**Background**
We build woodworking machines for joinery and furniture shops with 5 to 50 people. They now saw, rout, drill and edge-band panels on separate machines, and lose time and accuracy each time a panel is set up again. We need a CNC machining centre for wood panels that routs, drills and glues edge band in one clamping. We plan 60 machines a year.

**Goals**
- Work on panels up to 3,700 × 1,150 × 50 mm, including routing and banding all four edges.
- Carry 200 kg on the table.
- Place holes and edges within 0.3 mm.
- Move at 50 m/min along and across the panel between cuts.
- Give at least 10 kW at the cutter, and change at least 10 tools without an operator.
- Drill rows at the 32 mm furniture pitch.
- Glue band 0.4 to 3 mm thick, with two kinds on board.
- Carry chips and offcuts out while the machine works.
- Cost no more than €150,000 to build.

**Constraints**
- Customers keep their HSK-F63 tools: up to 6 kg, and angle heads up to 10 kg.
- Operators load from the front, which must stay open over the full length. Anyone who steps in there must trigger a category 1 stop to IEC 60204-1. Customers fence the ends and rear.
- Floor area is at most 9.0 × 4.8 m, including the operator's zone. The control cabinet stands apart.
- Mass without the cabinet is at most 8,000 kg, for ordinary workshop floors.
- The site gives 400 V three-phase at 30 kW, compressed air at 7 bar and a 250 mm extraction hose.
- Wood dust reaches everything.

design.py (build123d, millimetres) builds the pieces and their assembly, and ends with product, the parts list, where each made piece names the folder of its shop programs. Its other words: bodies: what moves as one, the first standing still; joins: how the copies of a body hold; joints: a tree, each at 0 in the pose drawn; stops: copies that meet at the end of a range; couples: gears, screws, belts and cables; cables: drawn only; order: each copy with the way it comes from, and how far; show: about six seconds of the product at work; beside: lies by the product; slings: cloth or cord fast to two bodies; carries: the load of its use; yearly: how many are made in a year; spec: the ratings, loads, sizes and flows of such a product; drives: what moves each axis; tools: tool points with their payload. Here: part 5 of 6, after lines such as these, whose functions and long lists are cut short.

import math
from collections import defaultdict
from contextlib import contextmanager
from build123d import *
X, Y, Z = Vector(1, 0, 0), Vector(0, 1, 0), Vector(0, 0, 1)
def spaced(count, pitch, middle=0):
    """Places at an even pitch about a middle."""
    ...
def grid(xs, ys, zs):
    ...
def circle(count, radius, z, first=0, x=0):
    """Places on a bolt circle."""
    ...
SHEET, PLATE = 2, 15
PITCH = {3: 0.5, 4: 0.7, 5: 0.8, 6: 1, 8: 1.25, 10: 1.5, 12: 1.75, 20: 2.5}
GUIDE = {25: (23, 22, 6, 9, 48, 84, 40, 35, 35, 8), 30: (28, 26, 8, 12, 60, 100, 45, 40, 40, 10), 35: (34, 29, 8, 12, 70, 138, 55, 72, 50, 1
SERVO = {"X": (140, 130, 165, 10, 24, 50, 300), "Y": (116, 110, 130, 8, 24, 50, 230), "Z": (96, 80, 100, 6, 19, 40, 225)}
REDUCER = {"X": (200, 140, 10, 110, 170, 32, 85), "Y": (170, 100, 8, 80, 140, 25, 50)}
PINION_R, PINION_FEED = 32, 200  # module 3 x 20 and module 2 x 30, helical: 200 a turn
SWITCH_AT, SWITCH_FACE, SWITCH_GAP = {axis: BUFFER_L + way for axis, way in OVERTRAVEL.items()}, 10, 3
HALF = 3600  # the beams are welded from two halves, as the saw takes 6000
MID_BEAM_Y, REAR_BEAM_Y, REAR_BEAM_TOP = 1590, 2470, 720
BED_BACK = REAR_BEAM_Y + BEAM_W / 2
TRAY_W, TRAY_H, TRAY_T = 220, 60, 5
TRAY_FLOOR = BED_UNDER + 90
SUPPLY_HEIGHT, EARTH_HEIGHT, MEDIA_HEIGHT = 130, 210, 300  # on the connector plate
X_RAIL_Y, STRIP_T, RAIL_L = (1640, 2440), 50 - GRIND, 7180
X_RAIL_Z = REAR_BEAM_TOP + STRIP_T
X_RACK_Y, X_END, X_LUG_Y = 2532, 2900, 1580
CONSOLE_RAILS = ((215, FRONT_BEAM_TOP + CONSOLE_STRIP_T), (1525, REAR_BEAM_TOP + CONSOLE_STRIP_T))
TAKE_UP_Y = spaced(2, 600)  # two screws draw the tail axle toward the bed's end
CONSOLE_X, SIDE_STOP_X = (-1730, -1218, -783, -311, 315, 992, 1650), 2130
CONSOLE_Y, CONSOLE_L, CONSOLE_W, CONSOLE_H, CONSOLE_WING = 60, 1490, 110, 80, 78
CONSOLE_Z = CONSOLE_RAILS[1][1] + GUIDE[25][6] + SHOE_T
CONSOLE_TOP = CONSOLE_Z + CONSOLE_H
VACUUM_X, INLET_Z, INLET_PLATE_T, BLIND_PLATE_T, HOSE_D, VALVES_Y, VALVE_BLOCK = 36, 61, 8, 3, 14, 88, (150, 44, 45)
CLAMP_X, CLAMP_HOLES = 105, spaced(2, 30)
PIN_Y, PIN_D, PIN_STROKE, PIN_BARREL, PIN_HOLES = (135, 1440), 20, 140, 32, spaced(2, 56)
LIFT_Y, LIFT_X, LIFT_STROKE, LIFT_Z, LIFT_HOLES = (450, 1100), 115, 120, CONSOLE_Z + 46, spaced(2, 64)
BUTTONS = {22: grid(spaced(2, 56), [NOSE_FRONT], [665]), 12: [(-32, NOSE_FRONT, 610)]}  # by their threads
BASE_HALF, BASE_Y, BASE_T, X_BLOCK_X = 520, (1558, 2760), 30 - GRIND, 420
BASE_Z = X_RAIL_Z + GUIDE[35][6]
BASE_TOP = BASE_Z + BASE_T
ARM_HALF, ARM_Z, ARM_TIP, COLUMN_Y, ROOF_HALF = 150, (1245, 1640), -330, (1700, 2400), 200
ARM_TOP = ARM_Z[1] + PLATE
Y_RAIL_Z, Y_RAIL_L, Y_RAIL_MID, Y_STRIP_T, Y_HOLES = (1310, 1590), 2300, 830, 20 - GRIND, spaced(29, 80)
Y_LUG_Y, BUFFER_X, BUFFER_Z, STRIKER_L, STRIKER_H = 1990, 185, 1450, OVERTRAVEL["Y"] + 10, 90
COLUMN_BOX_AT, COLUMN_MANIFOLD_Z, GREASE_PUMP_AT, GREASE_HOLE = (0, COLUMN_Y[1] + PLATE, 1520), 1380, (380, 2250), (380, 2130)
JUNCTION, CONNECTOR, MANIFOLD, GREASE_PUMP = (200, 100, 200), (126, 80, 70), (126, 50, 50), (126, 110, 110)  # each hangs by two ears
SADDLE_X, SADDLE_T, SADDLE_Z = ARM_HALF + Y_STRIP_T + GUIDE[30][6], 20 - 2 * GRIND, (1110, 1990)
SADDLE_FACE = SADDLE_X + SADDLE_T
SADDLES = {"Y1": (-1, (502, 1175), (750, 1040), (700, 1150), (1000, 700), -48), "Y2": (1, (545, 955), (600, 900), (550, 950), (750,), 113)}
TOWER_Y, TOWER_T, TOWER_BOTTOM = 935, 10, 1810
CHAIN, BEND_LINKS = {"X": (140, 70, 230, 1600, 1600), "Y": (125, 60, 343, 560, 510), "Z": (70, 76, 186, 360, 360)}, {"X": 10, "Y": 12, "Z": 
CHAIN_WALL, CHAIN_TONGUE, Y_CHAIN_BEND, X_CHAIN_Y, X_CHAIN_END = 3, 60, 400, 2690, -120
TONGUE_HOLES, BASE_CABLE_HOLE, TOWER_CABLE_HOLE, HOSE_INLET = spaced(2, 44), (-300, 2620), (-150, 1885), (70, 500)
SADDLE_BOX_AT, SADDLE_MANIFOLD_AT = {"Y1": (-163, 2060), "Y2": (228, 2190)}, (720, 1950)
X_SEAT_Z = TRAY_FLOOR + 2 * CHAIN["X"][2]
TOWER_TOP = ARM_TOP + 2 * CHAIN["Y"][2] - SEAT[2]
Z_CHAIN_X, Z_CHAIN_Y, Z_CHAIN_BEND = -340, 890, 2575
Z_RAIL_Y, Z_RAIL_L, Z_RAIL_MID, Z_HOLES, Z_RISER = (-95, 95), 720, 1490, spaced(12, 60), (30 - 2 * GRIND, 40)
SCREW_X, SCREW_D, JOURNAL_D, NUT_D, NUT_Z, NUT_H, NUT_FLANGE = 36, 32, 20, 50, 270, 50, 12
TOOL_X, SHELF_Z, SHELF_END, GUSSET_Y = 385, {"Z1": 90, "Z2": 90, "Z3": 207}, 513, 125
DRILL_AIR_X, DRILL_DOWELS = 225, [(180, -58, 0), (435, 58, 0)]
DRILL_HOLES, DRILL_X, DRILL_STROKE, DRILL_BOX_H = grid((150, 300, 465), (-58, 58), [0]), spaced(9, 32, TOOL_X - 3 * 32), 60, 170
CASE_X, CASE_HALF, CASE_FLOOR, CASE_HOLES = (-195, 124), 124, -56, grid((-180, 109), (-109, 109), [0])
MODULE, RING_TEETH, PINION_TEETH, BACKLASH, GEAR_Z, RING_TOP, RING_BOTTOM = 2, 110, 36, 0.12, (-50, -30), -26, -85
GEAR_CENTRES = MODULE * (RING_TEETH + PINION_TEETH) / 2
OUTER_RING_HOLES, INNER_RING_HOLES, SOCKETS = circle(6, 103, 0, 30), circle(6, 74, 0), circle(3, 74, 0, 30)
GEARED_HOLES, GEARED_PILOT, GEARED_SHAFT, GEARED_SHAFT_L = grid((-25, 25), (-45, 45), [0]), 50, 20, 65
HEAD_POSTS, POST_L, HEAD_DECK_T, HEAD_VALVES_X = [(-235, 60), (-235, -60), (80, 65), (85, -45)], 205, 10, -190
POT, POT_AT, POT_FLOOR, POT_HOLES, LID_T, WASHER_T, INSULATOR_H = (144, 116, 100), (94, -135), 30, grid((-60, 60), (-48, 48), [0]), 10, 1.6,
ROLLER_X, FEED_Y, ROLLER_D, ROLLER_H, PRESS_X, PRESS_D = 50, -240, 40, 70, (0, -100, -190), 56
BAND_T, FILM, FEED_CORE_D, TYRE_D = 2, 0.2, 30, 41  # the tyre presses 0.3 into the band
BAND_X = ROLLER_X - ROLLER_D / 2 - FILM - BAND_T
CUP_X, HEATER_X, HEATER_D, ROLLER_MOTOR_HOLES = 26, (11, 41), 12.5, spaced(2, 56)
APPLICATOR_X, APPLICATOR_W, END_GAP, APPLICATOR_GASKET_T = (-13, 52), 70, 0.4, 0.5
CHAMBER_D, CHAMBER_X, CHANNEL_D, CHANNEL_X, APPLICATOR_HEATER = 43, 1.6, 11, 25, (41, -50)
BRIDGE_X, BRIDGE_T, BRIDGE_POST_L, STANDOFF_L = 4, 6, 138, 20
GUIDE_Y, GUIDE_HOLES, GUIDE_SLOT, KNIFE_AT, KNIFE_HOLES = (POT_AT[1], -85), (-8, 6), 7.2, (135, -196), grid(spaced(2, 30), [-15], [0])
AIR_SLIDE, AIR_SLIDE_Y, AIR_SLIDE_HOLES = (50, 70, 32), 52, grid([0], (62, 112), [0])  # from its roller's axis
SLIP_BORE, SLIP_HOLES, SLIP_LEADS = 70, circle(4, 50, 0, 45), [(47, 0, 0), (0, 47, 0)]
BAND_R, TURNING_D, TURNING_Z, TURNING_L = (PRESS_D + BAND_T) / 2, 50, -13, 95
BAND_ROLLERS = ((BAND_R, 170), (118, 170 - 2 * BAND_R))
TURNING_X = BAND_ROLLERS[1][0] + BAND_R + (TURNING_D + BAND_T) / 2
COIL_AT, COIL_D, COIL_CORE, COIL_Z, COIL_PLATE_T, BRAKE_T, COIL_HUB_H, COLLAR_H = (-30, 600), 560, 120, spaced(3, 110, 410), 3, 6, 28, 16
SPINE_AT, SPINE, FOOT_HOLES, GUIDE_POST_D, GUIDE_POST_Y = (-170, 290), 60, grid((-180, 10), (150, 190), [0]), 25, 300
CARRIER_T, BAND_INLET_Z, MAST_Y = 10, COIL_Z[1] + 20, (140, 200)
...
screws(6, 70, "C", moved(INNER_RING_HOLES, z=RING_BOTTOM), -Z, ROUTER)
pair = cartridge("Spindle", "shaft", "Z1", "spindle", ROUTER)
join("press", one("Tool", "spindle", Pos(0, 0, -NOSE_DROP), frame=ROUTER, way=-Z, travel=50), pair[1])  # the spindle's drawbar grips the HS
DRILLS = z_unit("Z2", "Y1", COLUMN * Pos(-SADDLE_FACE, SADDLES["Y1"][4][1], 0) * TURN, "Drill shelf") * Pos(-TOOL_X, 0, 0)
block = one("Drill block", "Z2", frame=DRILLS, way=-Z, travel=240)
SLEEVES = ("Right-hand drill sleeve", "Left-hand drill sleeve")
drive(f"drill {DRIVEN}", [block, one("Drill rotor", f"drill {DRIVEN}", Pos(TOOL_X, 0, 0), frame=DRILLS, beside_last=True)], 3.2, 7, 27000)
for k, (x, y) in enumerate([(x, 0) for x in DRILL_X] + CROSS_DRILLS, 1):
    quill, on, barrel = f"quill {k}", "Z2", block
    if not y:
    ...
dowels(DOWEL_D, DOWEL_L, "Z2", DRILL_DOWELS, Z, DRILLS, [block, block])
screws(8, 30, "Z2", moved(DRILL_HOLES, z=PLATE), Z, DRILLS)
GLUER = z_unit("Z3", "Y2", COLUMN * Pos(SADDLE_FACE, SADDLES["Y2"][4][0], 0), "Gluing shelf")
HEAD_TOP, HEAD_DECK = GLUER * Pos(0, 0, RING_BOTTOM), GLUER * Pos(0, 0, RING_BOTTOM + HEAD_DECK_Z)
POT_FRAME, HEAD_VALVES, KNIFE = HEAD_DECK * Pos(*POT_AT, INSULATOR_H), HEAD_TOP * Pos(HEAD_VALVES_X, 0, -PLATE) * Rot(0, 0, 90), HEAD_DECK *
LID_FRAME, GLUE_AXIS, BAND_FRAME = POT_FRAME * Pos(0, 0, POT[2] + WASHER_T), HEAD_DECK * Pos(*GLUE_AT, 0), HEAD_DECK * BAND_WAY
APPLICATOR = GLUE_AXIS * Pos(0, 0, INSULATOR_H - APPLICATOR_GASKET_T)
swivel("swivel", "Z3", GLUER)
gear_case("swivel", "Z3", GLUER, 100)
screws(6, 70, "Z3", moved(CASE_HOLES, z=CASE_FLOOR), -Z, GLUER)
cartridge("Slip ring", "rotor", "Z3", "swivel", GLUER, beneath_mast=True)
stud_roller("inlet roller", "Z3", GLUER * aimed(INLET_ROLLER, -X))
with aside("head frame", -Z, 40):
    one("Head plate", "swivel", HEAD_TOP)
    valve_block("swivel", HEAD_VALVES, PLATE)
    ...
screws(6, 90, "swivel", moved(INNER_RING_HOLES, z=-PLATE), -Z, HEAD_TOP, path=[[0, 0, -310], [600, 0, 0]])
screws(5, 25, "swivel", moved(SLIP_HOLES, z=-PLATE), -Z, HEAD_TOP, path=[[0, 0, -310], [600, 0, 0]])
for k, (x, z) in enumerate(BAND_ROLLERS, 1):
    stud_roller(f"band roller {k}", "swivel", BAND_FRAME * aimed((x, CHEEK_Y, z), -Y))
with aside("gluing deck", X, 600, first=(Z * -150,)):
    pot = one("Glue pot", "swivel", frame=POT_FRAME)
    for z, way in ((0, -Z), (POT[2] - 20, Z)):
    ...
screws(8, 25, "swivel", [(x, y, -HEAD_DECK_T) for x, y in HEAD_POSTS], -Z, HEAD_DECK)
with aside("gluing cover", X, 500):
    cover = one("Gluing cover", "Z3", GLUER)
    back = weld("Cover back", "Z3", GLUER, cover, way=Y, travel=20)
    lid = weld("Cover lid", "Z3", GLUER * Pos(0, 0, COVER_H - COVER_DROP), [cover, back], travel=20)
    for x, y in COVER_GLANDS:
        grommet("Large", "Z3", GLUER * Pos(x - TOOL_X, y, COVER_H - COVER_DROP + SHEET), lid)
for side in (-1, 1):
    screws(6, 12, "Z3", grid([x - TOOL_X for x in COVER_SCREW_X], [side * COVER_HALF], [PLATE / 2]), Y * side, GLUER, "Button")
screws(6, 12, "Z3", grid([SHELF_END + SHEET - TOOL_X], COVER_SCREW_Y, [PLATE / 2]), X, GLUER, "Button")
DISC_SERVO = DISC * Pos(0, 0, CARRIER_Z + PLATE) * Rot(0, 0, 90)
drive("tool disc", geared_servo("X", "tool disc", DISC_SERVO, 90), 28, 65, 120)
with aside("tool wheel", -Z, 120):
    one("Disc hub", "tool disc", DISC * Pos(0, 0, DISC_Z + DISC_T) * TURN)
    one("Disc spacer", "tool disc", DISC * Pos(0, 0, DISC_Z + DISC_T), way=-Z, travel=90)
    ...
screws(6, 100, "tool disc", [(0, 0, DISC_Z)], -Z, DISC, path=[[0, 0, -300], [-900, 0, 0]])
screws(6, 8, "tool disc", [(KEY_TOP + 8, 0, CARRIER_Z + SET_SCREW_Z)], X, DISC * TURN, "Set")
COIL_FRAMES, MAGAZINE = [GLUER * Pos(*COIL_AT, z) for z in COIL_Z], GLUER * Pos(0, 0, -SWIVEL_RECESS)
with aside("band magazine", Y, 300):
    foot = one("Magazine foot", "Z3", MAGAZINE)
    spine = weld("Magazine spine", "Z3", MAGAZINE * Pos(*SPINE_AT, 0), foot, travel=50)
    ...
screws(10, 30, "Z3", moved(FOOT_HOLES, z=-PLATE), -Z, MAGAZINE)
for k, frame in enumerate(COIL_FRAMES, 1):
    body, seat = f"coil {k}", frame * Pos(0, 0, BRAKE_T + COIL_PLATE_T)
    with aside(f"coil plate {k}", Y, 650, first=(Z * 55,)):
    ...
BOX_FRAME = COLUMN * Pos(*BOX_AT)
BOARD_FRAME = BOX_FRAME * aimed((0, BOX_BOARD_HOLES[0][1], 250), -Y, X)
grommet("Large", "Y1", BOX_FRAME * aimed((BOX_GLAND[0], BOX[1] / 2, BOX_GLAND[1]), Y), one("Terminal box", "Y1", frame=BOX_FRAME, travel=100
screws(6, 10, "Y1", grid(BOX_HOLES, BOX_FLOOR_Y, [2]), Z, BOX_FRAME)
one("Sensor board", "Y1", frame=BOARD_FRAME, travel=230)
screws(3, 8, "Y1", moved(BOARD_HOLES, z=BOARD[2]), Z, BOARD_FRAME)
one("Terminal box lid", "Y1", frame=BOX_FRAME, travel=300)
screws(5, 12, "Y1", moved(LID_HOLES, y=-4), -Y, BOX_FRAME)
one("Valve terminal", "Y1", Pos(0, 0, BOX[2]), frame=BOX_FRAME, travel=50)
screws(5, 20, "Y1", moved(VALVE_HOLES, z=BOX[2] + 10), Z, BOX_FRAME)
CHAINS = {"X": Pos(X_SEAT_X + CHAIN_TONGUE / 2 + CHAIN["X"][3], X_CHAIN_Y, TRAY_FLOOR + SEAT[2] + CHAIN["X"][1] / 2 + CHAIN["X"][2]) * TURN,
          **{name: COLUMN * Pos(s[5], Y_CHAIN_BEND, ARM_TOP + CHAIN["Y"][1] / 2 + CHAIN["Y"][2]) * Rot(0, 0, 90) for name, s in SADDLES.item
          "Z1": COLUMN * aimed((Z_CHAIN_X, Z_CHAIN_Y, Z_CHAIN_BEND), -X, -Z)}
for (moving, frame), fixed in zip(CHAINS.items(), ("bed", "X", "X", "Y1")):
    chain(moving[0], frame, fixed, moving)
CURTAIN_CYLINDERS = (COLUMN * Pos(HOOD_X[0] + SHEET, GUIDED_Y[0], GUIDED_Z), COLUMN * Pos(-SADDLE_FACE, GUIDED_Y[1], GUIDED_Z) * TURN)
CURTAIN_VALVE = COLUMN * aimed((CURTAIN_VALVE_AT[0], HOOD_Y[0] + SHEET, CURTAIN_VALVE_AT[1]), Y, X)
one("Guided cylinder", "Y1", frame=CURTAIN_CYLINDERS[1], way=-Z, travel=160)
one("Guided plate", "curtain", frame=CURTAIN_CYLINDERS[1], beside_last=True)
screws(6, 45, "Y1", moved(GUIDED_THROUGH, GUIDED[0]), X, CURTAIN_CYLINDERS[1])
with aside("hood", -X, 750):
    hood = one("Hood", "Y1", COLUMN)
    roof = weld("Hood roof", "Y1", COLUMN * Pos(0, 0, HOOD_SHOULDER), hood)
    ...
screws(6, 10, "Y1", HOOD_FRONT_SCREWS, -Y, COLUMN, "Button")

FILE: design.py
# Suction shoe: its duct is lifted into the funnel from below
UNDER_HOOD = [[0, 0, -420], [-1200, 0, 0]]
gear_case("C", "Z1", ROUTER, 420)
with aside("suction shoe", Y, 330, first=(Z * -560,)):
    plate = one("Suction plate", "Z1", Pos(0, 0, CASE_FLOOR), frame=ROUTER)
    weld("Suction duct", "Z1", Pos(DUCT_X, 0, CASE_FLOOR), plate, frame=ROUTER, travel=30)
screws(6, 70, "Z1", moved(CASE_HOLES, z=CASE_FLOOR - SHOE_PLATE_T), -Z, ROUTER, path=UNDER_HOOD)
one("Suction skirt", "Z1", Pos(0, 0, CASE_FLOOR - SHOE_PLATE_T), frame=ROUTER, way=-Z, travel=220)
screws(6, 10, "Z1", moved(SKIRT_HOLES, z=CASE_FLOOR - SHOE_PLATE_T - SKIRT_FLANGE_T), -Z, ROUTER, "Button", path=UNDER_HOOD)
one("Hood back", "Y1", frame=COLUMN, way=Y, travel=50)
screws(6, 16, "Y1", moved(TIE_SCREWS, y=SHEET), Y, COLUMN, "Button")

# Curtain: two cylinders lower it on the work, all round spindle and drills; neither starts before it is down
with aside("curtain frame", -X, 1100, first=(Z * -310,)):
    high = one("Curtain strip", "curtain", COLUMN)
    strips = (high, weld("Low curtain strip", "curtain", COLUMN, high, way=X, travel=50))
    LUGS = [Pos(*point(frame, (GUIDED[0] / 2, 0, LUG_TOP - GUIDED_Z))) for frame in CURTAIN_CYLINDERS]
    for lug, strip in zip(LUGS, strips):
        weld("Frame lug", "curtain", lug, strip, travel=120)
for lug in LUGS:
    screws(6, 12, "curtain", grid([0], LUG_HOLES, [-LUG_T]), -Z, lug)
for piece, (strip, place, _) in CURTAINS.items():
    frame = COLUMN * place * Pos(0, 0, CURTAIN_SCREW_Z[strip])
    one(piece, "curtain", frame=frame, way=-Z, travel=60)
    one("Curtain bar", "curtain", Pos(0, CURTAIN_T, 0), frame=frame, way=-Z, travel=CURTAIN_SCREW_Z[strip] - HEM_Z + 40)
    screws(6, 12, "curtain", grid(CURTAIN_HOLES, [-SHEET], [0]), -Y, frame, "Button")
joint("curtain", "slide", "Y1", CURTAIN_CYLINDERS[0], (GUIDED[0] / 2, 0, 0), -Z, (0, CURTAIN_DROP))
drive("curtain", pair, 180, 210, 300)

# Transport prop on its timbers
PROP = Pos(*PROP_AT, 0)
timbers = []
for x in TIMBER_X:
    lower = one("Lower timber", "prop", Pos(x, PROP_AT[1], 0), way=-Y)
    timbers.append(one("Upper timber", "prop", Pos(x, PROP_AT[1], TIMBER[1]), way=-Y))
    join("rests", timbers[-1], lower)
with aside("transport prop", -Y, 400):
    beam = one("Prop beam", "prop", PROP * Pos(0, 0, PROP_POST_Z[0] - PROP_BEAM / 2))
    posts = [weld("Prop post", "prop", PROP * Pos(x, 0, PROP_POST_Z[0]), beam) for x in (-PROP_POST_X, PROP_POST_X)]
    for z in PROP_RUNG_Z:
        weld("Prop rung", "prop", PROP * Pos(0, 0, z), posts, way=-Y, travel=100)
    for post, turn in zip(posts, (TURN, HERE)):
        pad = weld("Prop pad", "prop", PROP * turn * Pos(PROP_POST_X, 0, PROP_POST_Z[1]), post, travel=50)
        weld("Prop cap", "prop", PROP * turn * Pos(PROP_POST_X, 0, PROP_POST_Z[1] + PROP_PAD_T), pad, travel=50)
join("rests", beam, timbers)
joint("prop", "slide", "bed", PROP, (0, 0, PROP_POST_Z[0]), -Y, (0, PROP_PULL), loose=True)  # drawn out as far as the mats; from there it is carried away before the machine runs

# On the floor: mats, light curtain, pedals, pendant and spindle cooler
# Mats and light curtain keep people from column, racks and tools in front; from its posts round the ends and the rear a fence must be put up on site, with panels 800 high from its low arms to the bed's ends
MATS = [Pos(MAT_AT[0] + x, MAT_AT[1], 0) for x in spaced(3, MAT[0] + 2)]
PEDALS, PENDANT, CHILLER = (Pos(-3385, -190, 0) * Rot(0, 0, -62), Pos(2160, -190, 0)), Pos(1790, -120, 0), Pos(3935, 1025, 0)
for frame in MATS:
    BESIDE += [one("Safety mat", "bed", frame, travel=50), one("Mat ramp", "bed", frame * Pos(0, -MAT[1] / 2, 0), beside_last=True)]
LIGHTS = [Pos(x, LIGHT_Y, 0) for x in LIGHT_X]
BESIDE += fit("Light post", "bed", *LIGHTS)
for frame in PEDALS:  # treadles and stop button move inside their bought units, and have no joint
    BESIDE += [one("Pedal hood", "bed", frame), one("Pedal treadle", "bed", frame, beside_last=True)]
BESIDE += [one("Pendant", "bed", PENDANT), one("Stop button", "bed", PENDANT * Pos(-60, 0, 60), beside_last=True)]
BESIDE += [one("Cooler", "bed", CHILLER), one("Cooler front", "bed", CHILLER, beside_last=True),
           one("Cooler pump", "bed", CHILLER * Pos(-160, 480, COOLER[2]), beside_last=True)]


# ---------------------------------------------------------------- cables and hoses
# Current comes from the cabinet, which has the main switch, the fuses and the 24 V supply, to the supply connector on the bed's left end; air, vacuum and coolant to the media inlet above it.
# 560 V servo link, 60 A, with a braking resistor: amplifiers for X (14 A, 21 peak), Y1 and Y2 (7 A, 10 peak), Z1 to Z3 (4.5 A, 7 peak), C, swivel and tool disc (1.5 A).
#   Power trunks (orange) run through the X and Y chains to three junction boxes, and an orange lead from there to each motor; the X, Y and Z leads carry the brake pairs.
# Encoders, 5 V from each amplifier: signal trunks and a green lead to each servo; the geared servos have one hybrid lead.
# 400 V three-phase, 40 A: spindle inverter (30 A) with a braking resistor, through the Z chain; drill motor (4 A) with a DC brake and chip belt (1.5 A) by contactors; cooler (3 A).
# 230 V, 8 A: three glue heaters, each with thermostat and thermal fuse, by a solid-state relay, through hose and slip ring.
# 24 V, 20 A: six brakes (0.6 to 1 A each, by relay), two roller motors (2 A each, slip ring), grease pump (1 A), valves, switches, console buttons, pedals, sensor board (0.5 A).
# Stop circuit, 24 V, two channels, stop category 1 of IEC 60204-1: the pendant's stop button, three mats, the light curtain, the limit switches, the consoles' vacuum switches and the air pressure switch
#   go to the safety controller. It brakes all axes under power (X from 1000 mm/s in 0.21 s and 110 mm) and runs spindle and drills down; after 0.3 s it takes the torque off the axes
#   The rear Y1 switch is passed only for a tool change, at a monitored 250 mm/s. The Z axes are limited by their absolute encoders.
# Earth: a green-yellow wire from the connector to its own screw on the bed, and a core in each power lead to the motor's case; shafts and tools are earthed through their bearings.
# Air 7 bar (blue), by two manifolds apart from the junction boxes: the valve terminal works tool release and drill quills, and feeds the curtain's valve. The head's six valves work knife,
#   glue pressure, dosing gate, and main, trailing and counter rollers; a console's six work front pin, rear pin, lifting bar, both rail clamps, vacuum, and venting.
# Vacuum (black), from a pump beside the cabinet: trunk, console's valve, inlet plate, chamber, self-closing valves, pods. Coolant (blue): cooler, media inlet, manifolds, spindle and back.
# Grease: the pump feeds the X blocks and pinion; the other blocks, the ball nuts and the Y pinions have lubricating cartridges, and the swivels' gear cases are packed.

CABLES = []
POWER, SIGNAL, AIR, BLACK = "#d9681e rubber", "#2f5a3a rubber", "#2a4f8f rubber", "black rubber"


def on(body, frame, *stations):
    """Points of a cable on one body, each with its direction."""
    return [[body, point(frame, p), heading(frame, Vector(way).normalized())] for p, way in stations]


def lead(d, finish, *stretches):
    CABLES.append({"d": d, "finish": finish, "through": [station for stretch in stretches for station in stretch]})


def in_chain(name, fixed, across=0, deep=0):
    _, _, r, lower, upper = CHAIN[name[0]]
    r += deep
    bend = [((-r * math.sin(a), across, -r * math.cos(a)), (-math.cos(a), 0, math.sin(a))) for a in (k * math.pi / 4 for k in range(5))]
    return on(fixed, CHAINS[name], ((lower + 10, across, -r), -X), *bend[:3]) + on(name, CHAINS[name], *bend[3:], ((upper + 10, across, r), X))


def into_servo(name, body, k):
    x, y, z = servo_plugs(name[0])[k]
    return on(body, SERVOS[name], ((x, y, z), Y))


_, SUPPLY_Y, SUPPLY_Z = point(SUPPLY, (0, 0, 0))
MEDIA_Z = SUPPLY_Z + MEDIA_HEIGHT - SUPPLY_HEIGHT
BOX_Y, BOX_Z = COLUMN_BOX_AT[1] + JUNCTION[2] / 2, COLUMN_BOX_AT[2]
BOX_SIDE, BOX_TOP, BOX_BOTTOM = JUNCTION[0] / 2, BOX_Z + JUNCTION[1] / 2, BOX_Z - JUNCTION[1] / 2
SADDLE_BOX = {name: COLUMN * Pos(x, TOWER_Y + TOWER_T + JUNCTION[2] / 2, z) for name, (x, z) in SADDLE_BOX_AT.items()}
UP, BACK = JUNCTION[0] / 2, JUNCTION[2] / 2
MANIFOLD_Y, MANIFOLD_X = COLUMN_BOX_AT[1] + MANIFOLD[2] / 2, MANIFOLD[2] / 2 - SADDLE_X
MANIFOLD_TOP, MANIFOLD_BOTTOM = (SADDLE_MANIFOLD_AT[1] + way * MANIFOLD[1] / 2 for way in (1, -1))
for k, (d, finish) in zip((-1, 0, 1), ((22, POWER), (16, SIGNAL), (18, AIR))):
    end = [((-180, MANIFOLD_Y + 40, 1230), (1, -0.8, 0.6)), ((-40, MANIFOLD_Y, COLUMN_MANIFOLD_Z - MANIFOLD[1] / 2), Z)] if finish == AIR else [((-BOX_SIDE, BOX_Y + 65 + 55 * k, BOX_Z - 25), X)]
    lead(d, finish, on("bed", HERE, ((-HALF - 6, SUPPLY_Y + 32 * k, MEDIA_Z if finish == AIR else SUPPLY_Z), X), ((-HALF + 600, X_CHAIN_Y + 32 * k, TRAY_FLOOR + 14), X), ((-500, X_CHAIN_Y + 32 * k, TRAY_FLOOR + 14), X)),
         in_chain("X", "bed", -32 * k),
         on("X", COLUMN, ((X_CHAIN_END - 50, X_CHAIN_Y + 32 * k, X_SEAT_Z + 50), -X), ((BASE_CABLE_HOLE[0], BASE_CABLE_HOLE[1] + 26 * k, BASE_Z - 5), Z),
            ((BASE_CABLE_HOLE[0], BASE_CABLE_HOLE[1] + 26 * k, BASE_TOP + 200), Z), *end))
    for name, s in SADDLES.items():
        x, side, (box_x, box_z) = s[5] + 32 * k, s[0], SADDLE_BOX_AT[name]
        if finish != AIR:
            start = [((side * 50 + 25 + 50 * k, BOX_Y, BOX_TOP), Z)]
            end = on(name, COLUMN, (((x + box_x + 25 + 50 * k) / 2, 1270, (TOWER_TOP + box_z + 95) / 2), -Z)) + on(name, SADDLE_BOX[name], ((25 + 50 * k, BACK, 55), -Y))
        else:
            start = [((side * 35, MANIFOLD_Y + MANIFOLD[2] / 2, COLUMN_MANIFOLD_Z), Y), ((side * 135, BOX_Y + 10, 1440), Z), ((side * 135, BOX_Y - 20, 1660), Z)]
            end = on(name, COLUMN, *([((x, 1200, 2200), -Z), ((x, 1050, 1790), -Y), ((-120, 760, 1790), (-1, -1, 0)), ((MANIFOLD_X, SADDLE_MANIFOLD_AT[0], MANIFOLD_BOTTOM), Z)] if side < 0 else
                                     [((x + 45, 1150, 2345), X), ((box_x + 5, 1100, 2370), (0.3, -1, 1))]))  # on the gluing side it goes into the thinner hose
        lead(d - 2, finish, on("X", COLUMN, *start, ((x, COLUMN_Y[1] - 100, ARM_TOP + 70), -Y), ((x, 1900, ARM_TOP + 14), -Y), ((x, 1300, ARM_TOP + 14), -Y)),
             in_chain(name, "X", -32 * k), on(name, COLUMN, ((x, 1080, TOWER_TOP + 40), Y)), end)
for k, finish in enumerate((POWER, SIGNAL)):
    shift, plug_x = 34 * k - 17, SADDLE_FACE + SCREW_X + 34 * k - 17
    lead(12, finish, on("X", COLUMN, ((-70, X_PINION_Y - shift, BOX_BOTTOM), -Z), ((-190, X_PINION_Y - shift, 1340), -Z)), into_servo("X", "X", k))
    lead(12, finish, on("Y1", SADDLE_BOX["Y1"], ((22 + shift, BACK, -50), Y)), on("Y1", COLUMN, ((-120 + shift, 1365, 2005 + shift), Y), ((-195, 1445 + shift, 2015 + shift), -X)), into_servo("Y1", "Y1", k))
    lead(12, finish, on("Y2", SADDLE_BOX["Y2"], ((10 - shift, BACK, -60), Y), ((10 - shift, BACK + 60, -115), -Z)), into_servo("Y2", "Y2", k))
    lead(12, finish, on("Y1", SADDLE_BOX["Y1"], ((-28, 58 - shift, UP), Z)), on("Y1", COLUMN, ((-215 - shift, 1160, 2265), (-0.6, 1, 0)), ((-plug_x, 1205, 2220), -Z)), into_servo("Z1", "Y1", k))
    lead(12, finish, on("Y1", SADDLE_BOX["Y1"], ((-28, -58 - shift, UP), Z), ((-28, -58 - shift, 180), Z)), on("Y1", COLUMN, ((-plug_x, 900, 2285), -Y)), into_servo("Z2", "Y1", k))
    lead(12, finish, on("Y2", SADDLE_BOX["Y2"], ((-38, -40 - shift, UP), Z)), on("Y2", COLUMN, ((200 + shift / 2, 920, 2375), -Y), ((plug_x, 665, 2290), -Y), ((plug_x, 605, 2235), -Z)), into_servo("Z3", "Y2", k))

# Through the Z chain: spindle power and sensors and the C servo from the junction box, coolant flow and return from the manifold, and the tool release from the valve terminal
SPINDLE_LINES = ((16, POWER, (0, 25, 430)), (10, SIGNAL, (0, -25, 430)), (12, POWER, (-GEAR_CENTRES, 0, PLATE + 222)), (10, AIR, (-36, 12, 410)), (10, AIR, (-36, -12, 410)), (8, AIR, (36, 0, 410)))
for k, (d, finish, end) in enumerate(SPINDLE_LINES):
    deep, row = 20 * (k % 3 - 1), 24 * (k // 3) - 12
    x = TOWER_CABLE_HOLE[0] + deep
    if finish != AIR:
        start = on("Y1", SADDLE_BOX["Y1"], ((10 + 1.5 * deep, -20, -UP), -Z)) + on("Y1", COLUMN, ((x, TOWER_Y + 5, TOWER_CABLE_HOLE[1]), -Y), ((x, Z_CHAIN_Y - 8 - row, TOWER_CABLE_HOLE[1] + 80), Z))
    elif d == 10:
        start = on("Y1", COLUMN, ((MANIFOLD_X, SADDLE_MANIFOLD_AT[0] + 45 + 1.5 * deep, MANIFOLD_TOP), Z))
    else:
        start = on("Y1", BOX_FRAME, ((130, 45, BOX[2] + 25), Y)) + on("Y1", COLUMN, ((-200, 800, 2290), (1, 0, -0.6)), ((x, 800, 2130), -Z), ((x, 840, 2085), Y))
    lead(d, finish, start, in_chain("Z1", "Y1", -row, deep), on("Z1", ROUTER, (end, -Z)))

# Terminal box, valves, drill motor and the hoses on the hood
GLAND = (BOX_GLAND[0], BOX[1] / 2, BOX_GLAND[1])
lead(10, BLACK, on("Y1", SADDLE_BOX["Y1"], ((38, -65, UP), Z), ((38, -65, 170), Z)), on("Y1", COLUMN, ((-265, 890, 2325), (-1, -0.6, 0))),
     on("Y1", BOX_FRAME, ((GLAND[0] + 10, GLAND[1] + 20, GLAND[2]), -Y), ((GLAND[0], 30, GLAND[2] - 10), (-1, -1, -0.4))), on("Y1", BOARD_FRAME, ((INLET_X, 0, 11), -Z)))
for k, (x, y) in enumerate([(x, -TERMINAL_Y) for x in SENSOR_X] + [(x, TERMINAL_Y) for x in OUTPUT_X]):
    ((across, high, _),) = circle(1, 14, 0, 60 * k)
    lead(4, "grey rubber", on("Y1", SADDLE_BOX["Y1"], ((8, 20 * k - 75, UP), Z), ((8, 20 * k - 75, 180), Z)), on("Y1", COLUMN, ((-270 + across, 880, 2345 + high / 2), (-1, -0.6, 0))),
         on("Y1", BOX_FRAME, ((GLAND[0] + across, GLAND[1], GLAND[2] + high), -Y), ((GLAND[0] - 30 + across, 15, GLAND[2] - 20 + high), -X)), on("Y1", BOARD_FRAME, ((x, y, 11), -Z)))
lead(10, SIGNAL, on("Y1", SADDLE_BOX["Y1"], ((38, -25, UP), Z), ((38, -25, 210), Z)), on("Y1", COLUMN, ((-265, 890, 2375), (-1, -0.8, 0))), on("Y1", BOX_FRAME, ((150, -20, BOX[2] + 26), -X)))
lead(20, BLACK, on("Y1", COLUMN, ((MANIFOLD_X, SADDLE_MANIFOLD_AT[0] - 35, MANIFOLD_TOP), Z), ((MANIFOLD_X, SADDLE_MANIFOLD_AT[0] - 35, 2300), Z)),
     on("Y1", BOX_FRAME, ((330, 60, 485), -X), ((150, 20, BOX[2] + 26), (-1, 0, -0.3))))
ROOF_HOSE = (*ROOF_HOSE_AT, HOOD_SHOULDER + SHEET + 3)
lead(24, BLACK, on("Y1", BOX_FRAME, ((-145, 0, BOX[2] + 70), -X), ((-280, 0, BOX[2] + 68), -X), ((-378, 10, 310), -Z), ((-290, 40, 30), (0.3, 0, -1))), on("Y1", COLUMN, (ROOF_HOSE, -Z)))
for shift, finish in ((-3.5, AIR), (3.5, SIGNAL)):
    lead(6, finish, on("Y1", COLUMN, *[(p, -Z) for p in moved([ROOF_HOSE], shift) + moved([ROOF_HOSE], shift, z=-30)]), on("Y1", CURTAIN_VALVE, ((3 * shift, -10, 30), -Z)))
CYLINDER_PORT = ((GUIDED[0] / 2, 0, GUIDED[2]), -Z)
lead(6, AIR, on("Y1", CURTAIN_VALVE, ((0, 27, 15), Y)), on("Y1", CURTAIN_CYLINDERS[0], CYLINDER_PORT))
lead(6, AIR, on("Y1", CURTAIN_VALVE, ((-15, 15, 30), Z)), on("Y1", COLUMN, ((HOOD_X[0] + 7, 650, 1600), Y), ((HOOD_X[0] + 7, 1110, 1600), Y), ((-910, HOOD_Y[1] - 8, 1600), X), ((-330, HOOD_Y[1] - 8, 1600), X)),
     on("Y1", CURTAIN_CYLINDERS[1], CYLINDER_PORT))
# The drill block's lead and air bundle each hang in a loop that pays out Z2's stroke
lead(12, POWER, on("Y1", BOX_FRAME, ((GLAND[0] - 12, GLAND[1] - 10, GLAND[2]), Y), ((GLAND[0] + 15, 185, 170), -Z), ((GLAND[0] + 15, 185, -180), -Z)),
     on("Z2", DRILLS, ((310, -97, 70), X), ((355, -97, 120), Z), ((355, -97, 250), Z), ((370, -48, 295), Y), ((TOOL_X, 0, 230), -Z)))
lead(16, AIR, on("Y1", BOX_FRAME, ((60, 45, BOX[2] + 25), Y), ((230, 170, 250), -Z), ((281, 180, -180), -Z)),
     on("Z2", DRILLS, ((172, -95, 50), X), ((DRILL_AIR_X, -95, 105), Z), ((DRILL_AIR_X, -95, 190), Z), ((DRILL_AIR_X, -47, 240), Y), ((DRILL_AIR_X, 0, 190), -Z), ((DRILL_AIR_X, 0, 0), -Z)))
for k, d in enumerate((30, 22)):
    x = -265 - 50 * k
    lead(d, BLACK, on("Y1", COLUMN, ((BOX_AT[0] + BOX[0] / 2, 560 + 40 * k, 2260 - 60 * k), X), ((x, 470, 2090 - 40 * k), -Z), ((x - 12, 470, 1700), -Z), ((x, HOOD_Y[0] - 12, 1360 + 70 * k), (0, 0.3, -1))))

# Two corrugated hoses into the gluing cover, and their leads inside it
LID = COVER_H - COVER_DROP
(ax, ay), (bx, by) = ((x - TOOL_X, y) for x, y in COVER_GLANDS)
lead(50, BLACK, on("Y2", SADDLE_BOX["Y2"], ((22, -55, UP), Z), ((24, -65, 235), Z), ((162, -180, 425), (1, -0.85, 0))), on("Z3", GLUER, ((ax + 8, ay, LID + 170), -Z), ((ax, ay, LID - 60), -Z)))
lead(44, BLACK, on("Y2", SADDLE_BOX["Y2"], ((0, 45, UP), Z), ((62, 10, 250), (1, -0.4, 0.6)), ((212, -75, 277), (1, -0.5, 0))), on("Z3", GLUER, ((bx, by, LID + 40), -Z), ((bx, by, LID - 60), -Z)))
lead(12, POWER, on("Z3", GLUER, ((ax, ay, LID - 60), -Z), ((-GEAR_CENTRES, 0, PLATE + 222), -Z)))
lead(18, BLACK, on("Z3", GLUER, ((bx, by, LID - 60), -Z), ((58, 0, 200), -Z)))


def from_rotor(hole, k):
    """Out of the slip ring's flange and down through the head plate, clear of the band."""
    ((x, y, _),) = moved(circle(1, 5.5, 0, 72 * k), *SLIP_LEADS[hole])
    return on("swivel", HEAD_TOP, ((x, y, 0), -Z), ((x, y, -PLATE - 5), -Z))


def from_head_valves(x):
    return on("swivel", HEAD_VALVES, ((x, 0, -VALVE_BLOCK[2]), -Z))


for k, x in enumerate(HEATER_X):
    lead(6, POWER, from_rotor(0, k), on("swivel", HEAD_DECK, ((POT_AT[0] + x + 10, -10, 80), -Z)), on("swivel", POT_FRAME, ((x, POT[1] / 2 + 8, POT_FLOOR / 2), -Y)))
lead(6, POWER, from_rotor(0, 2), on("swivel", HEAD_DECK, ((55, -55, 80), -Z), (DECK_LEAD_HOLES[0], -Z), *[(p, -Z) for p in moved(DECK_LEAD_HOLES[:1], z=-18)]),
     on("swivel", APPLICATOR, ((APPLICATOR_HEATER[0], APPLICATOR_W / 2 + 8, APPLICATOR_HEATER[1]), -Y)))
lead(6, POWER, from_rotor(0, 3), on("swivel", HEAD_DECK, ((35, -50, 120), (-0.5, -1, -0.6)), ((-16, -110, 80), -Y), ((-16, -200, 70), -Y), ((ROLLER_X - 21, FEED_Y, 65), X)))
lead(6, POWER, from_rotor(0, 4), on("swivel", HEAD_DECK, ((ROLLER_X, -45, 172), -Y), ((ROLLER_X, POT_AT[1] + 21, 175), -Y)))
for k, finish in enumerate((SIGNAL, AIR)):
    lead(6, finish, from_rotor(1, 1 + 2 * k), on("swivel", HEAD_VALVES, ((58 - 16 * k, -130, -32), Y), ((58 - 16 * k, -VALVE_BLOCK[1] / 2, -25), Y)))
lead(6, AIR, from_head_valves(10), on("swivel", HEAD_DECK, ((-80, 40, 75), X), ((115, 15, 60), (1, -0.6, 0)), (DECK_LEAD_HOLES[1], -Z), *[(p, -Z) for p in moved(DECK_LEAD_HOLES[1:], z=-18)]),
     on("swivel", KNIFE, ((15, 35, -40), -Y)))
lead(6, AIR, from_head_valves(25), on("swivel", HEAD_DECK, ((-80, 45, 105), X), ((125, 15, 140), (1, -0.6, 0.5))), on("swivel", LID_FRAME, ((CUP_X + 20, CUP_R - 4, CUP_H - 5), (-0.4, -1, 0))))
for port, (name, place) in zip((40, 52, 64, -50), AIR_SLIDES.items()):
    clear = on("swivel", HEAD_DECK, ((-205, -135, 85), (0.2, -1, -0.3))) if name == "counter slide" else []
    lead(6, AIR, from_head_valves(port), clear, on("swivel", HEAD_DECK * place, ((0, AIR_SLIDE_Y + AIR_SLIDE[1] / 2, AIR_SLIDE[2]), -Z)))

# The band, 2 thick: off its coil, round the guide post, with a quarter twist over the inlet roller, down the slip ring's bore, over both band rollers, round turning bar and counter roller,
# past shear and glue roller, and round the pressure roller. It never bends edgewise, and is threaded by hand with the counter roller drawn back.
BAND_MID, BAND_Z, TURNING_R = BAND_X + BAND_T / 2, ROLLER_BOTTOM + 11, (TURNING_D + BAND_T) / 2
(first_x, first_z), (second_x, second_z), SLANT = *BAND_ROLLERS, math.sqrt(0.5)
ADVANCE = math.pi * TURNING_R * SLANT
lead(BAND_T, "#b99562 plastic", on("Z3", COIL_FRAMES[1], (circle(1, COIL_D / 2 - 15, 20, -60)[0], (-math.sqrt(3), -1, 0))),
     on("Z3", GLUER, ((GUIDE_POST_AT[0] / 2, GUIDE_POST_Y + 12, BAND_INLET_Z), (-math.sqrt(3), -1, 0)), ((0, GUIDE_POST_Y, BAND_INLET_Z), -Y), ((0, BAND_R, BAND_INLET_Z), -Y), ((0, 0, INLET_ROLLER[2]), -Z)),
     on("swivel", BAND_FRAME, ((0, 0, first_z), -Z), ((first_x, 0, first_z - BAND_R), X), ((second_x, 0, second_z + BAND_R), X), ((second_x + BAND_R, 0, second_z), -Z), ((second_x + BAND_R, 0, TURNING_Z), -Z),
        ((TURNING_X, ADVANCE / 2 - TURNING_R * SLANT, TURNING_Z - ADVANCE / 2 - TURNING_R * SLANT), (SLANT, 0.5, -0.5)), ((TURNING_X + TURNING_R, ADVANCE, TURNING_Z - ADVANCE), Y)),
     on("swivel", HEAD_DECK, *[((side * BAND_R * SLANT, FEED_Y - BAND_R * SLANT, BAND_Z), (1, side, 0)) for side in (-1, 1)], ((BAND_MID, FEED_Y, BAND_Z), Y), ((BAND_MID, 0, BAND_Z), Y), ((0, BAND_MID, BAND_Z), -X)))

# Grease lines, down through the base plate to the X blocks and the pinion
UNDER_BASE, BLOCK_END = BASE_Z - 12, X_BLOCK_X - GUIDE[35][5] / 2
GREASED = [[((side * (BLOCK_END - 90), y, UNDER_BASE), X * side), ((side * BLOCK_END, y, UNDER_BASE), X * side)] for side in (-1, 1) for y in X_RAIL_Y]
for k, end in enumerate(GREASED + [[((200, X_RAIL_Y[1], UNDER_BASE), (-0.5, 1, 0)), ((110, X_PINION_Y, UNDER_BASE), -X), ((PINION_R, X_PINION_Y, X_RAIL_Z + 18), -X)]]):
    ((x, y, _),) = moved(circle(1, 9, 0, 72 * k), *GREASE_HOLE)
    lead(6, BLACK, on("X", COLUMN, ((GREASE_PUMP_AT[0] + 16 * k - 32, GREASE_PUMP_AT[1] - GREASE_PUMP[1] / 2, BASE_TOP + 50), -Y), ((x, y, BASE_Z + 12), -Z), ((x - 45, y, UNDER_BASE), -X), *end))
lead(6, BLACK, on("X", COLUMN, ((BOX_SIDE, BOX_Y, BOX_Z), X), ((GREASE_PUMP_AT[0], 2450, 1150), -Z), ((GREASE_PUMP_AT[0], GREASE_PUMP_AT[1] + GREASE_PUMP[1] / 2, BASE_TOP + 60), -Y)))

# Tool disc and limit switches
lead(12, POWER, on("X", COLUMN, ((-BOX_SIDE, BOX_Y, BOX_Z + 28), -X), ((-420, 2380, 1760), (-1, -1, 1)), ((DISC_AT[0] + 20, DISC_AT[1] + 90, 1850), (0, -1, 0))), on("X", DISC_SERVO, ((0, 0, 222), -Z)))
SWITCH_TAIL = {axis: (at, 0, SWITCH_FACE - 35) for axis, at in SWITCH_AT.items()}
for side, brackets in zip((-1, 1), Y_SWITCHES.values()):
    for k, (bracket, y) in enumerate(zip(brackets, (ARM_TIP + SWITCH_AT["Y"] + 80, Y_LUG_Y - SWITCH_AT["Y"] + 80))):
        x, z = side * (ARM_HALF + 4 + 7 * k), 1352
        lead(5, BLACK, on("X", bracket, (SWITCH_TAIL["Y"], (0, 0.5 * side * (1 - 2 * k), -1))),
             on("X", COLUMN, ((x, y, z), Y), ((x + side * 14, COLUMN_Y[1] - 40, z), Y), ((x + side * 14, COLUMN_Y[1] + 30, z + 10), Y), ((side * (20 + 22 * k), BOX_Y + 85, BOX_BOTTOM), Z)))
for side, bracket in zip((-1, 1), X_SWITCHES):
    x = side * (HALF + 18)
    home = [((x, 2300, TRAY_FLOOR + 230), Y), ((x - 6, SUPPLY_Y - 45, SUPPLY_Z + CONNECTOR[1] / 2), -Z)] if side < 0 else [
        ((x, BED_BACK + 10, TRAY_FLOOR + 100), (0, 1, -0.5)), ((HALF - 100, BED_BACK + 40, TRAY_FLOOR + 20), -X), ((HALF - 400, BED_BACK + 20, TRAY_FLOOR + 3), -X),
        ((400 - HALF, BED_BACK + 20, TRAY_FLOOR + 3), -X), ((-HALF - 6, SUPPLY_Y - 50, SUPPLY_Z), -X)]
    lead(5, BLACK, on("bed", bracket, (SWITCH_TAIL["X"], -Z), ((20, side * 32, -50), -X)), on("bed", HERE, ((side * (HALF - 40), X_LUG_Y - 32, REAR_BEAM_TOP + 42), X * side), ((x, X_LUG_Y + 40, REAR_BEAM_TOP + 25), (0, 1, -1)), *home))

# On the bed and the floor
lead(6, "green-yellow rubber", on("bed", EARTH, ((28, 0, 4.5), X)), on("bed", SUPPLY, ((45, -CONNECTOR[1] / 2, 30), Y)))
FLOOR_X = -HALF - 70


def from_supply(k, d):
    """Down from the connector to the floor, and forward along the bed's left end."""
    x = FLOOR_X - 16 - 18 * k
    return on("bed", HERE, ((-HALF - 40, SUPPLY_Y - 45 + 18 * k, SUPPLY_Z - CONNECTOR[1] / 2), -Z), ((x, SUPPLY_Y - 280, d / 2), -Y), ((x, 1300 if k == 5 else 400, d / 2), -Y))


# Three trunks behind the front slot (vacuum, air, 24 V): size, branch, finish, place in the grommet and in the slot, port on a valve block
TRUNKS = ((28, HOSE_D, BLACK, (12, 0), (92, 450), 8), (14, 8, AIR, (-18, -12), (68, 440), -10), (10, 6, SIGNAL, (-16, 12), (52, 438), -24))
VALVES_FRONT, VALVES_BACK, VALVES_MID = VALVES_Y - VALVE_BLOCK[1] / 2, VALVES_Y + VALVE_BLOCK[1] / 2, CONSOLE_Z - VALVE_BLOCK[2] / 2

for k, (d, branch, finish, (dy, dz), (y, z), port) in enumerate(TRUNKS):
    x = FLOOR_X + 36 - 26 * k
    start = from_supply(0, d) if finish == SIGNAL else on("bed", HERE, ((-HALF - 30 - 26 * k, SUPPLY_Y - CONNECTOR[0] / 2, MEDIA_Z - 22), -Y), ((x, 2100, d / 2), -Y), ((x, 400, d / 2), -Y))
    lead(d, finish, start, on("bed", HERE, ((FLOOR_X - 40 - 20 * k, HOSE_INLET[0] + dy, 250), Z), ((-HALF - 12, HOSE_INLET[0] + dy, HOSE_INLET[1] + dz), X), ((-HALF + 400, y, z), X), ((SIDE_STOP_X, y, z), X)))
    for at, body in TABLE:
        if body != "bed":
            loop = 96 - 13 * k
            lead(branch, finish, on("bed", HERE, ((at - 150, y, z + d / 2), Z), ((at + 100, loop, 630), X), ((at + 330, loop, 580), -Z), ((at + 150, loop, 525), -X)),
                 on(body, Pos(at, 0, 0), ((port, 30, 525), -Y), ((port / 2, -30, 600), Z), ((port / 2, -8, 715), (0, 0.5, 1)), ((port, VALVES_FRONT, VALVES_MID), Y)))
        elif k:
            lead(branch, finish, on("bed", HERE, ((at - 60, y, z + d / 2), Z), ((at + 8 * k - 12, VALVES_Y, 640), Z), ((at + 8 * k - 12, VALVES_Y, CONSOLE_Z - VALVE_BLOCK[2]), Z)))
for x, body in TABLE:
    at, side = Pos(x, 0, 0), 1 if x < 0 else -1
    ends = [((side * LIFT_X, y - 20, LIFT_Z - 150), Y) for y in LIFT_Y] + [((side * PIN_BARREL / 2, PIN_Y[1], CONSOLE_TOP - 160), X * -side)] * (body != "bed")
    for k, end in enumerate(ends):
        z = CONSOLE_Z - 26 + 8 * k
        lead(6, AIR, on(body, at, ((side * 68, VALVES_BACK, z), Y), ((side * 87, 170, z), Y), ((side * 87, end[0][1] - 110, z), Y), end))
    if body != "bed":
        lead(6, AIR, on(body, at, ((-side * 40, VALVES_BACK, VALVES_MID), Y), ((-side * 46, PIN_Y[0], 735), -Z), ((-side * PIN_BARREL / 2, PIN_Y[0], CONSOLE_TOP - 160), X * side)))
        lead(6, AIR, on(body, at, ((VALVE_BLOCK[0] / 2, VALVES_Y, VALVES_MID), X), ((CLAMP_X, 120, 730), (0, 1, -1)), ((CLAMP_X, CONSOLE_RAILS[0][0] - 35, CONSOLE_RAILS[0][1] + 26), Y)))
        z = CONSOLE_RAILS[1][1] + 26
        lead(6, AIR, on(body, at, ((68, VALVES_BACK, z), Y), ((87, 170, z), Y), ((87, 1380, z), Y), ((CLAMP_X, CONSOLE_RAILS[1][0] - 35, z), Y)))
        lead(HOSE_D, BLACK, on(body, at, ((VACUUM_X, VALVES_FRONT, VALVES_MID + 5), -Y), ((VACUUM_X, 10, 810), Z), ((VACUUM_X, CONSOLE_Y - INLET_PLATE_T - 18, CONSOLE_Z + INLET_Z), Y)))
        for d, places in BUTTONS.items():
            for b, y, z in places:
                lead(4, BLACK, on(body, at, ((b, y + 18 + d, z), (0, 0.3, 1)), ((1.5 * b, VALVES_FRONT, VALVES_MID - 15), Y)))
lead(8, BLACK, from_supply(1, 8), on("bed", HERE, ((FLOOR_X + 10, -60, 4), (0.5, -1, 0)), ((-3200, -15, 4), X)), on("bed", PEDALS[0], ((0, 130, 25), -Y)))
lead(8, BLACK, from_supply(2, 8), on("bed", HERE, ((-3500, 30, 4), X), ((2000, 30, 4), X)), on("bed", PEDALS[1], ((0, 130, 25), -Y)))
lead(8, "grey rubber", from_supply(3, 8), on("bed", HERE, ((-3500, 50, 4), X), ((1300, 50, 4), X), ((1560, -200, 4), -Y), ((1440, -130, 14), Y)), on("bed", PENDANT, ((-100, 0, 25), X)))
for k, frame in enumerate(MATS):
    start = from_supply(4, 6) if k == 0 else on("bed", MATS[k - 1], ((MAT[0] / 2 - 100, MAT[1] / 2, 5), Y), ((MAT[0] / 2, MAT[1] / 2 + 50, 3), X))
    lead(6, BLACK, start, on("bed", frame, ((100 - MAT[0] / 2, MAT[1] / 2, 5), -Y)))
lead(10, BLACK, from_supply(5, 10), on("bed", BELT_MOTOR, ((-63, 160, 144), -Z)))
lead(6, BLACK, from_supply(5.5, 6), on("bed", LIGHTS[0], ((0, LIGHT_REACH, 30), -Y)))
lead(6, BLACK, on("bed", LIGHTS[0], ((25, LIGHT_REACH - 25, 30), X)), on("bed", HERE, ((-3500, 70, 4), X), ((3500, 70, 4), X)), on("bed", LIGHTS[1], ((-25, LIGHT_REACH - 25, 30), X)))
for k, (d, finish) in enumerate(((18, AIR), (18, AIR), (10, BLACK))):
    y = BED_BACK + TRAY_W + 40 + 24 * k
    lead(d, finish, on("bed", CHILLER, ((-60 + 60 * k, COOLER[1], 200), Y)), on("bed", HERE, ((HALF + 250 + 30 * k, 2300, d / 2), Y), ((HALF - 200, y, d / 2), -X), ((-HALF + 300, y, d / 2), -X),
                                                                               ((-HALF - 25 - 20 * k, y + 40, 130), Z), ((-HALF - 25 - 20 * k, SUPPLY_Y + CONNECTOR[0] / 2, (MEDIA_Z if finish == AIR else SUPPLY_Z) + 25), -Y)))


# ---------------------------------------------------------------- pieces

PIECES = {}
STEEL, SHEET_STEEL, ALUMINIUM = "mild steel S235", "steel DC01", "aluminium 6061-T6"
FRAME, WHITE, RED = "#3a3e43 paint", "#e2e6ea paint", "#c0221c paint"


def made(material, finish, *names):
    for name in names:
        PIECES[name] = {"folder": name.lower().replace(" ", "_"), "material": material, "finish": finish}


def bought(title, material, *parts):
    """A bought part, or the parts of one bought unit: name, grams, finish and threads of each."""
    for name, grams, finish, *threads in parts:
        PIECES[name] = {"bought": title, "material": material, "grams": grams, "finish": finish, **({"threads": sum(threads, [])} if threads else {})}


def thread(d, points, way, length, male=False, pitch=None):
    return [{"male": male, "d": d, "pitch": pitch or PITCH[d], "from": list(p), "to": list(Vector(p) + way * length)} for p in points]


def clamp_thread(hubs):
    return thread(4, [(-0.75, CLAMP_R, sum(zs) / 2) for zs in hubs], -X, 12)


made(STEEL, FRAME, "End rib", "Bed rib", "Front beam", "Middle beam", "Rear beam", "Sill", "Panel rail", "Rail strip", "Rack strip", "Chain tray", "Chain seat", "Connector plate",
     "Foot pad", "Deck cleat", "Belt runner", "Tail cheek", "Stop lug", "Switch bracket", "Eye pad", "Box bearer", "Base plate", "Arm cheek", "Arm floor", "Bulkhead", "Column front", "Column back", "Arm roof", "Arm end",
     "Arm strip", "Arm lug", "Arm switch bracket", "Datum bar", "Console strip", "Magazine foot", "Magazine spine", "Inlet mast", "Coil carrier", "Carrier gusset", "Striker", "Chain hanger", "Router saddle", "Gluing saddle", "Drive bracket", "Router tower", "Gluing tower",
     "Chain anchor", "Hood post", "Box arm", "Hood tie", "Slide plate", "Spindle shelf", "Drill shelf", "Gluing shelf", "Slide gusset", "Chain mast", "Outlet flange", "Case post")
made(STEEL, "#aab4bf paint", "Head cheek")
made(STEEL, WHITE, "Magazine carrier", "Frame lug")
made(SHEET_STEEL, WHITE, *FRONT_SHEETS, "Rear slope", "Front slope", "Deck", "Left end cover", "Right end cover", "Rear end cover", "Nose strip", "Nose cheek", "Nose cover",
     "Hood", "Hood roof", "Hood back", "Funnel", "Funnel wall", "Curtain strip", "Low curtain strip", "Gluing cover", "Cover back", "Cover lid")
made(SHEET_STEEL, "black paint", "Side stop cap")
made(SHEET_STEEL, FRAME, "Gear case")
made(SHEET_STEEL, "#b9c6d2 paint", "Head guard")
made("stainless steel 304", "steel", "Band cheek", "Turning bar", "Guide post")
made("copper", "copper", "Applicator gasket")
made(STEEL, RED, "Prop beam", "Prop post", "Prop rung", "Prop pad", "Prop cap")
made("spruce", "spruce", "Lower timber", "Upper timber")
made("aluminium 6063-T6", "#8f8d88 anodised aluminium", "Console beam", "Side stop beam")
made(ALUMINIUM, "black anodised aluminium", "Console shoe", "Head post", "Head deck", "Pot lid")
made(ALUMINIUM, "anodised aluminium", "Console riser", "Bearing block", "Nut housing", "Motor stilt", "Motor plate", "Glue pot", "Applicator", "Disc spacer", "Tool disc", "Disc hub", "Coil plate",
     "Inlet plate", "Blind plate", "Bridge post", "Motor bridge")
made(ALUMINIUM, "aluminium", "Suction plate", "Suction duct")
made("phenolic laminate", "#d8d2bf plastic", "Lifting bar", "Side stop bar")
made(STEEL, "zinc steel", "Rail riser", "Bearing cap", "Curtain bar", "Band guide")
made(STEEL, "blackened steel", "Head plate")
made("steel C45", "blackened steel", "Swivel ring", "Swivel pinion", "Glue roller", "Feed roller", "Coil post")
made("acetal (POM)", "black plastic", "Tool fork", "Coil hub")
made("PC", "#66707a plastic", "Hood pane")
made("rubber NBR", "#453d2c rubber", *CURTAINS)
made("silicone", "#b5472e rubber", "Pot gasket")
made("FR4", "green", "Sensor board")

for name in list(PLACES):
    kind, _, size = name.partition(" screw M")
    if size:
        PIECES[name] = {"bought": {"Cap": "ISO4762", "Button": "ISO7380", "Sunk": "ISO10642", "Set": "ISO4026"}[kind] + " M" + size, **({"finish": "zinc steel"} if kind == "Button" else {})}
    if name.startswith("Dowel pin"):
        PIECES[name] = {"bought": "ISO2338 " + name.split()[-1]}
for name, size, length, per_metre, grams in (("X", 35, RAIL_L, 6300, 1900), ("Y", 30, Y_RAIL_L, 4470, 900), ("Z", 25, Z_RAIL_L, 3210, 510), ("Console", 25, RAIL_L, 3210, 510)):
    bought(f"profile rail guide size {size} x {length}, with preloaded ball blocks, wipers and " + ("grease ports" if name == "X" else "lubricating cartridges"), "steel", (f"{name} rail", round(length * per_metre / 1000), "steel"),
           (f"{name} block", grams, "steel", thread(GUIDE[size][2], block_holes(size, z=GUIDE[size][6]), -Z, GUIDE[size][9])))
for axis, rating, grams in (("X", "20 Nm 6 kW with 24 V spring brake of 20 Nm", 19000), ("Y", "9 Nm 2.8 kW with 24 V spring brake of 9 Nm", 9500), ("Z", "6 Nm 1.9 kW with 24 V holding brake", 6500)):
    bought(f"AC servo motor 400 V 3000 rpm {rating} and absolute encoder", "aluminium", (f"{axis} servo", grams * 3 // 4, "black paint"), (f"{axis} servo rotor", grams // 4, "steel"))
for axis, grams, kind, rack_grams in (("X", 13000, "module 3, 20 teeth", 40000), ("Y", 6000, "module 2, 30 teeth, with lubricating cartridge", 8000)):
    bought(f"planetary reducer 10:1, size {REDUCER[axis][1]}", "steel", (f"{axis} reducer", grams * 6 // 10, "#55595e paint", thread(SERVO[axis][3], servo_holes(axis, REDUCER[axis][4]), -Z, 22)),
           (f"{axis} reducer input", 550, "steel", clamp_thread([input_hub(axis)])), (f"{axis} reducer output", grams * 3 // 10, "steel"))
    bought(f"hardened helical rack and pinion, {kind}", "steel", (f"{axis} rack", rack_grams, "blackened steel"), (f"{axis} pinion", 520, "steel"))
bought("ball screw 32 x 10 with preloaded nut, wipers and lubricating cartridge", "steel", ("Ball screw", 3300, "steel", thread(JOURNAL_D, [(0, 0, LOCK_NUT_Z - 1)], Z, 18, True, 1)), ("Ball nut", 700, "steel"))
bought("angular contact ball bearing pair 7204 DB, 20 x 47 x 28", "steel", ("Thrust bearing outer ring", 150, "steel"), ("Thrust bearing inner ring", 70, "steel"))
PIECES.update({f"Floating bearing {part} ring": {"bought": "BEARING 6204"} for part in ("outer", "inner")})
bought("spacer ring 47 x 38 x 13.1", "steel", ("Bearing spacer", 61, "steel"))
bought("lock nut KMK 4, M20x1 with locking insert", "steel", ("Lock nut", 35, "steel", thread(JOURNAL_D, ORIGIN, Z, 9.5, pitch=1)))
bought("metal bellows coupling 15 Nm with clamping hubs 17 and 19", "aluminium", ("Coupling", 180, "aluminium", clamp_thread(COUPLING_HUBS)))
bought("rubber stop ring 46 x 34 x 20", "rubber", ("Stop ring", 20, "black rubber"))
bought("rubber buffer 40 x 30 with M8 stud", "rubber", ("Buffer", 70, "black rubber", thread(8, ORIGIN, -Z, 12, True)))
bought("inductive limit switch M12x1, 24 V", "brass", ("Limit switch", 30, "chrome", thread(12, ORIGIN, -Z, 25, True, 1)))
bought("levelling foot M20, 110 across", "steel", ("Levelling foot", 1300, "zinc steel", thread(20, [(0, 0, 28)], Z, 82, True)))
PIECES.update({"Foot nut": {"bought": "ISO4035 M20"}, "Washer": {"bought": "ISO7089 M6"}, "Rivet": {"bought": f"RIVET 4x{SHEET + PANE_T}"}})
bought("eye bolt DIN 580 M20", "steel", ("Eye bolt", 450, "#6b5f52 paint", thread(20, ORIGIN, -Z, 30, True)))
bought("pneumatic rail clamp size 25, spring closed, 750 N", "steel", ("Rail clamp", 500, "steel", thread(6, grid([0], CLAMP_HOLES, [GUIDE[25][6]]), -Z, 14)))
for (button, nut), d, pitch, grams in zip(BUTTON_PIECES, BUTTONS, (1.5, 1), (35, 10)):
    bought(f"push button {d}, 24 V", "PA6", (button, grams, "black plastic", thread(d, ORIGIN, -Z, 14, True, pitch)))
    bought(f"ring nut M{d}x{pitch}", "PA6", (nut, grams // 10, "black plastic", thread(d, ORIGIN, Z, 6, pitch=pitch)))
bought("vacuum pod 160 x 115 x 100 with clip-on lips, lip seals above and below, magnet and touch valve", "PA6-GF30", ("Pod", 900, "#2a2927 plastic"))
for name, state in (("Vacuum valve", "shut"), ("Open vacuum valve", "lifted by a pod")):
    bought(f"self-closing magnet-operated vacuum valve M12x1, {state}", "brass", (name, 7, "brass", thread(12, ORIGIN, -Z, 10, True, 1)))
bought("clip-on wear strip of UHMW-PE for a 15 edge, 496 long", "HDPE", ("Wear strip", 190, "black plastic"))
bought("pneumatic stop cylinder 25 x 140", "aluminium", ("Stop cylinder", 350, "aluminium"), ("Stop pin", 450, "chrome"))
bought("pneumatic cylinder 32 x 120 with side lug", "aluminium", ("Lift cylinder", 600, "aluminium"), ("Lift rod", 330, "chrome", thread(6, [(0, 0, 4)], -Z, 18)))
bought("conveyor belt 500 x 3, closed by a hinged lacing", "rubber", ("Chip belt", 27000, "#4b5052 rubber"))
bought("conveyor drive drum 150 x 520 with keyed shaft", "steel", ("Head drum", 12000, "zinc steel"))
bought("conveyor idler drum 150 x 520 with ball bearings and axle", "steel", ("Tail drum", 9000, "zinc steel"), ("Tail axle", 2300, "steel", thread(10, grid([12.5], TAKE_UP_Y, [0]), -X, 25)))
bought("flange ball bearing UCFL 204", "cast iron", ("Flange bearing", 350, "#2a2c2e paint"), ("Flange bearing insert", 150, "steel"))
bought("worm gear motor 400 V 0.37 kW, 25 rpm, 80 Nm", "aluminium", ("Belt gearmotor", 13000, "#26282b paint"), ("Belt gearmotor hub", 900, "steel"))
for axis, grams in (("X", 9000), ("Y", 4500), ("Z", 2300)):
    bought(f"closed flexible cable carrier {CHAIN[axis][0]} x {CHAIN[axis][1]}", "TPE", (f"{axis} chain", grams, "#1e1c1c plastic"))
bought("geared servo motor 400 V 0.45 kW, 20:1, 28 Nm, with absolute encoder and keyed shaft", "aluminium", ("Geared servo", 3200, "black paint"), ("Geared output", 350, "steel", thread(6, [(0, 0, -GEARED_SHAFT_L)], Z, 16)))
bought("sealed crossed roller bearing 125 x 230 x 25", "steel", ("Swivel outer ring", 2900, "steel"), ("Swivel inner ring", 2600, "steel", thread(6, moved(INNER_RING_HOLES, z=RING_TOP), Z, 19)))
bought("liquid-cooled motor spindle 12 kW, 24000 rpm, HSK-F63", "steel", ("Spindle", 28000, "aluminium"), ("Spindle shaft", 9000, "steel"))
bought("HSK-F63 collet chuck with router cutter", "steel", ("Tool", 1400, "steel"))
bought("drilling gearbox with 1.5 kW 400 V motor, 9 vertical and 4 horizontal spindles on locking air cylinders of 630 N", "aluminium", ("Drill block", 38000, "aluminium", thread(8, DRILL_HOLES, -Z, 20)),
       ("Drill rotor", 3300, "steel"), *[(sleeve, 550, "steel") for sleeve in SLEEVES], ("Drill spindle", 350, "steel"), ("Cross drill quill", 1100, "steel"))
bought("through-bore slip ring 70, 12 x 10 A, with air union", "aluminium", ("Slip ring", 4500, "aluminium"), ("Slip ring rotor", 2000, "aluminium", thread(5, moved(SLIP_HOLES, z=RING_BOTTOM), Z, 14)))
bought("brushless gear motor 24 V 45 W, 160 rpm", "steel", ("Roller motor", 650, "black paint"), ("Roller motor shaft", 60, "steel", thread(8, [(0, 0, -2)], -Z, 14, True)))
bought("PEEK insulating standoff 16 x 20, M8 male and female, 250 C", "PPS-GF40", ("Insulating standoff", 6, "#b8a888 plastic", thread(8, ORIGIN, -Z, 14, True), thread(8, [(0, 0, STANDOFF_L)], -Z, 15)))
bought("twin-piston pneumatic slide, cylinders 2 x 16, stroke 60", "aluminium", ("Air slide", 260, "aluminium"), ("Air slide yoke", 420, "steel", thread(10, [(0, 0, -HEAD_DECK_T)], Z, 14)))
bought("guided pneumatic cylinder 16 x 100 with end switches", "aluminium", ("Guided cylinder", 700, "aluminium", thread(6, GUIDED_TAPPED, X, 12)),
       ("Guided plate", 350, "steel", thread(6, grid([GUIDED[0] / 2], LUG_HOLES, [LUG_TOP - GUIDED_Z]), Z, GUIDED_PLATE_T)))
bought("5/2 solenoid valve 24 V, bistable, with flow controls", "aluminium", ("Curtain valve", 220, "black anodised aluminium", thread(6, CURTAIN_VALVE_HOLES, Z, 12)))
bought("strip brush 160 high in a flexible rubber back, cut to length", "rubber", ("Suction skirt", 800, "black rubber"))
bought("rubber-covered stud roller 56 x 70 on ball bearings", "steel", ("Roller stud", 220, "steel", thread(10, ORIGIN, Z, HEAD_DECK_T, True)), ("Press roller", 400, "#5a1f1a rubber"))
bought("pneumatic band shear with its own anvil, cylinder 63 x 10", "steel", ("Knife cylinder", 1300, "black anodised aluminium", thread(5, KNIFE_HOLES, -Z, 14)), ("Knife", 140, "steel"))
bought("heating cartridge 230 V 400 W with thermostat and thermal fuse", "stainless steel 304", ("Heater", 50, "steel"))
bought("cork friction ring 140 x 100 x 6", "cork", ("Brake ring", 25, "#a9794a rubber"))
bought("coil of edge band 23 x 2", "ABS", ("Band coil", 5000, "#b99562 plastic"))
bought("steel terminal box 400 x 370 x 200 with lid", "steel",
       ("Terminal box", 8500, "#55575a paint", thread(5, LID_HOLES, Y, 12), thread(3, BOX_BOARD_HOLES, Y, 9), thread(5, moved(VALVE_HOLES, z=BOX[2]), -Z, 12)), ("Terminal box lid", 1700, "#55575a paint"))
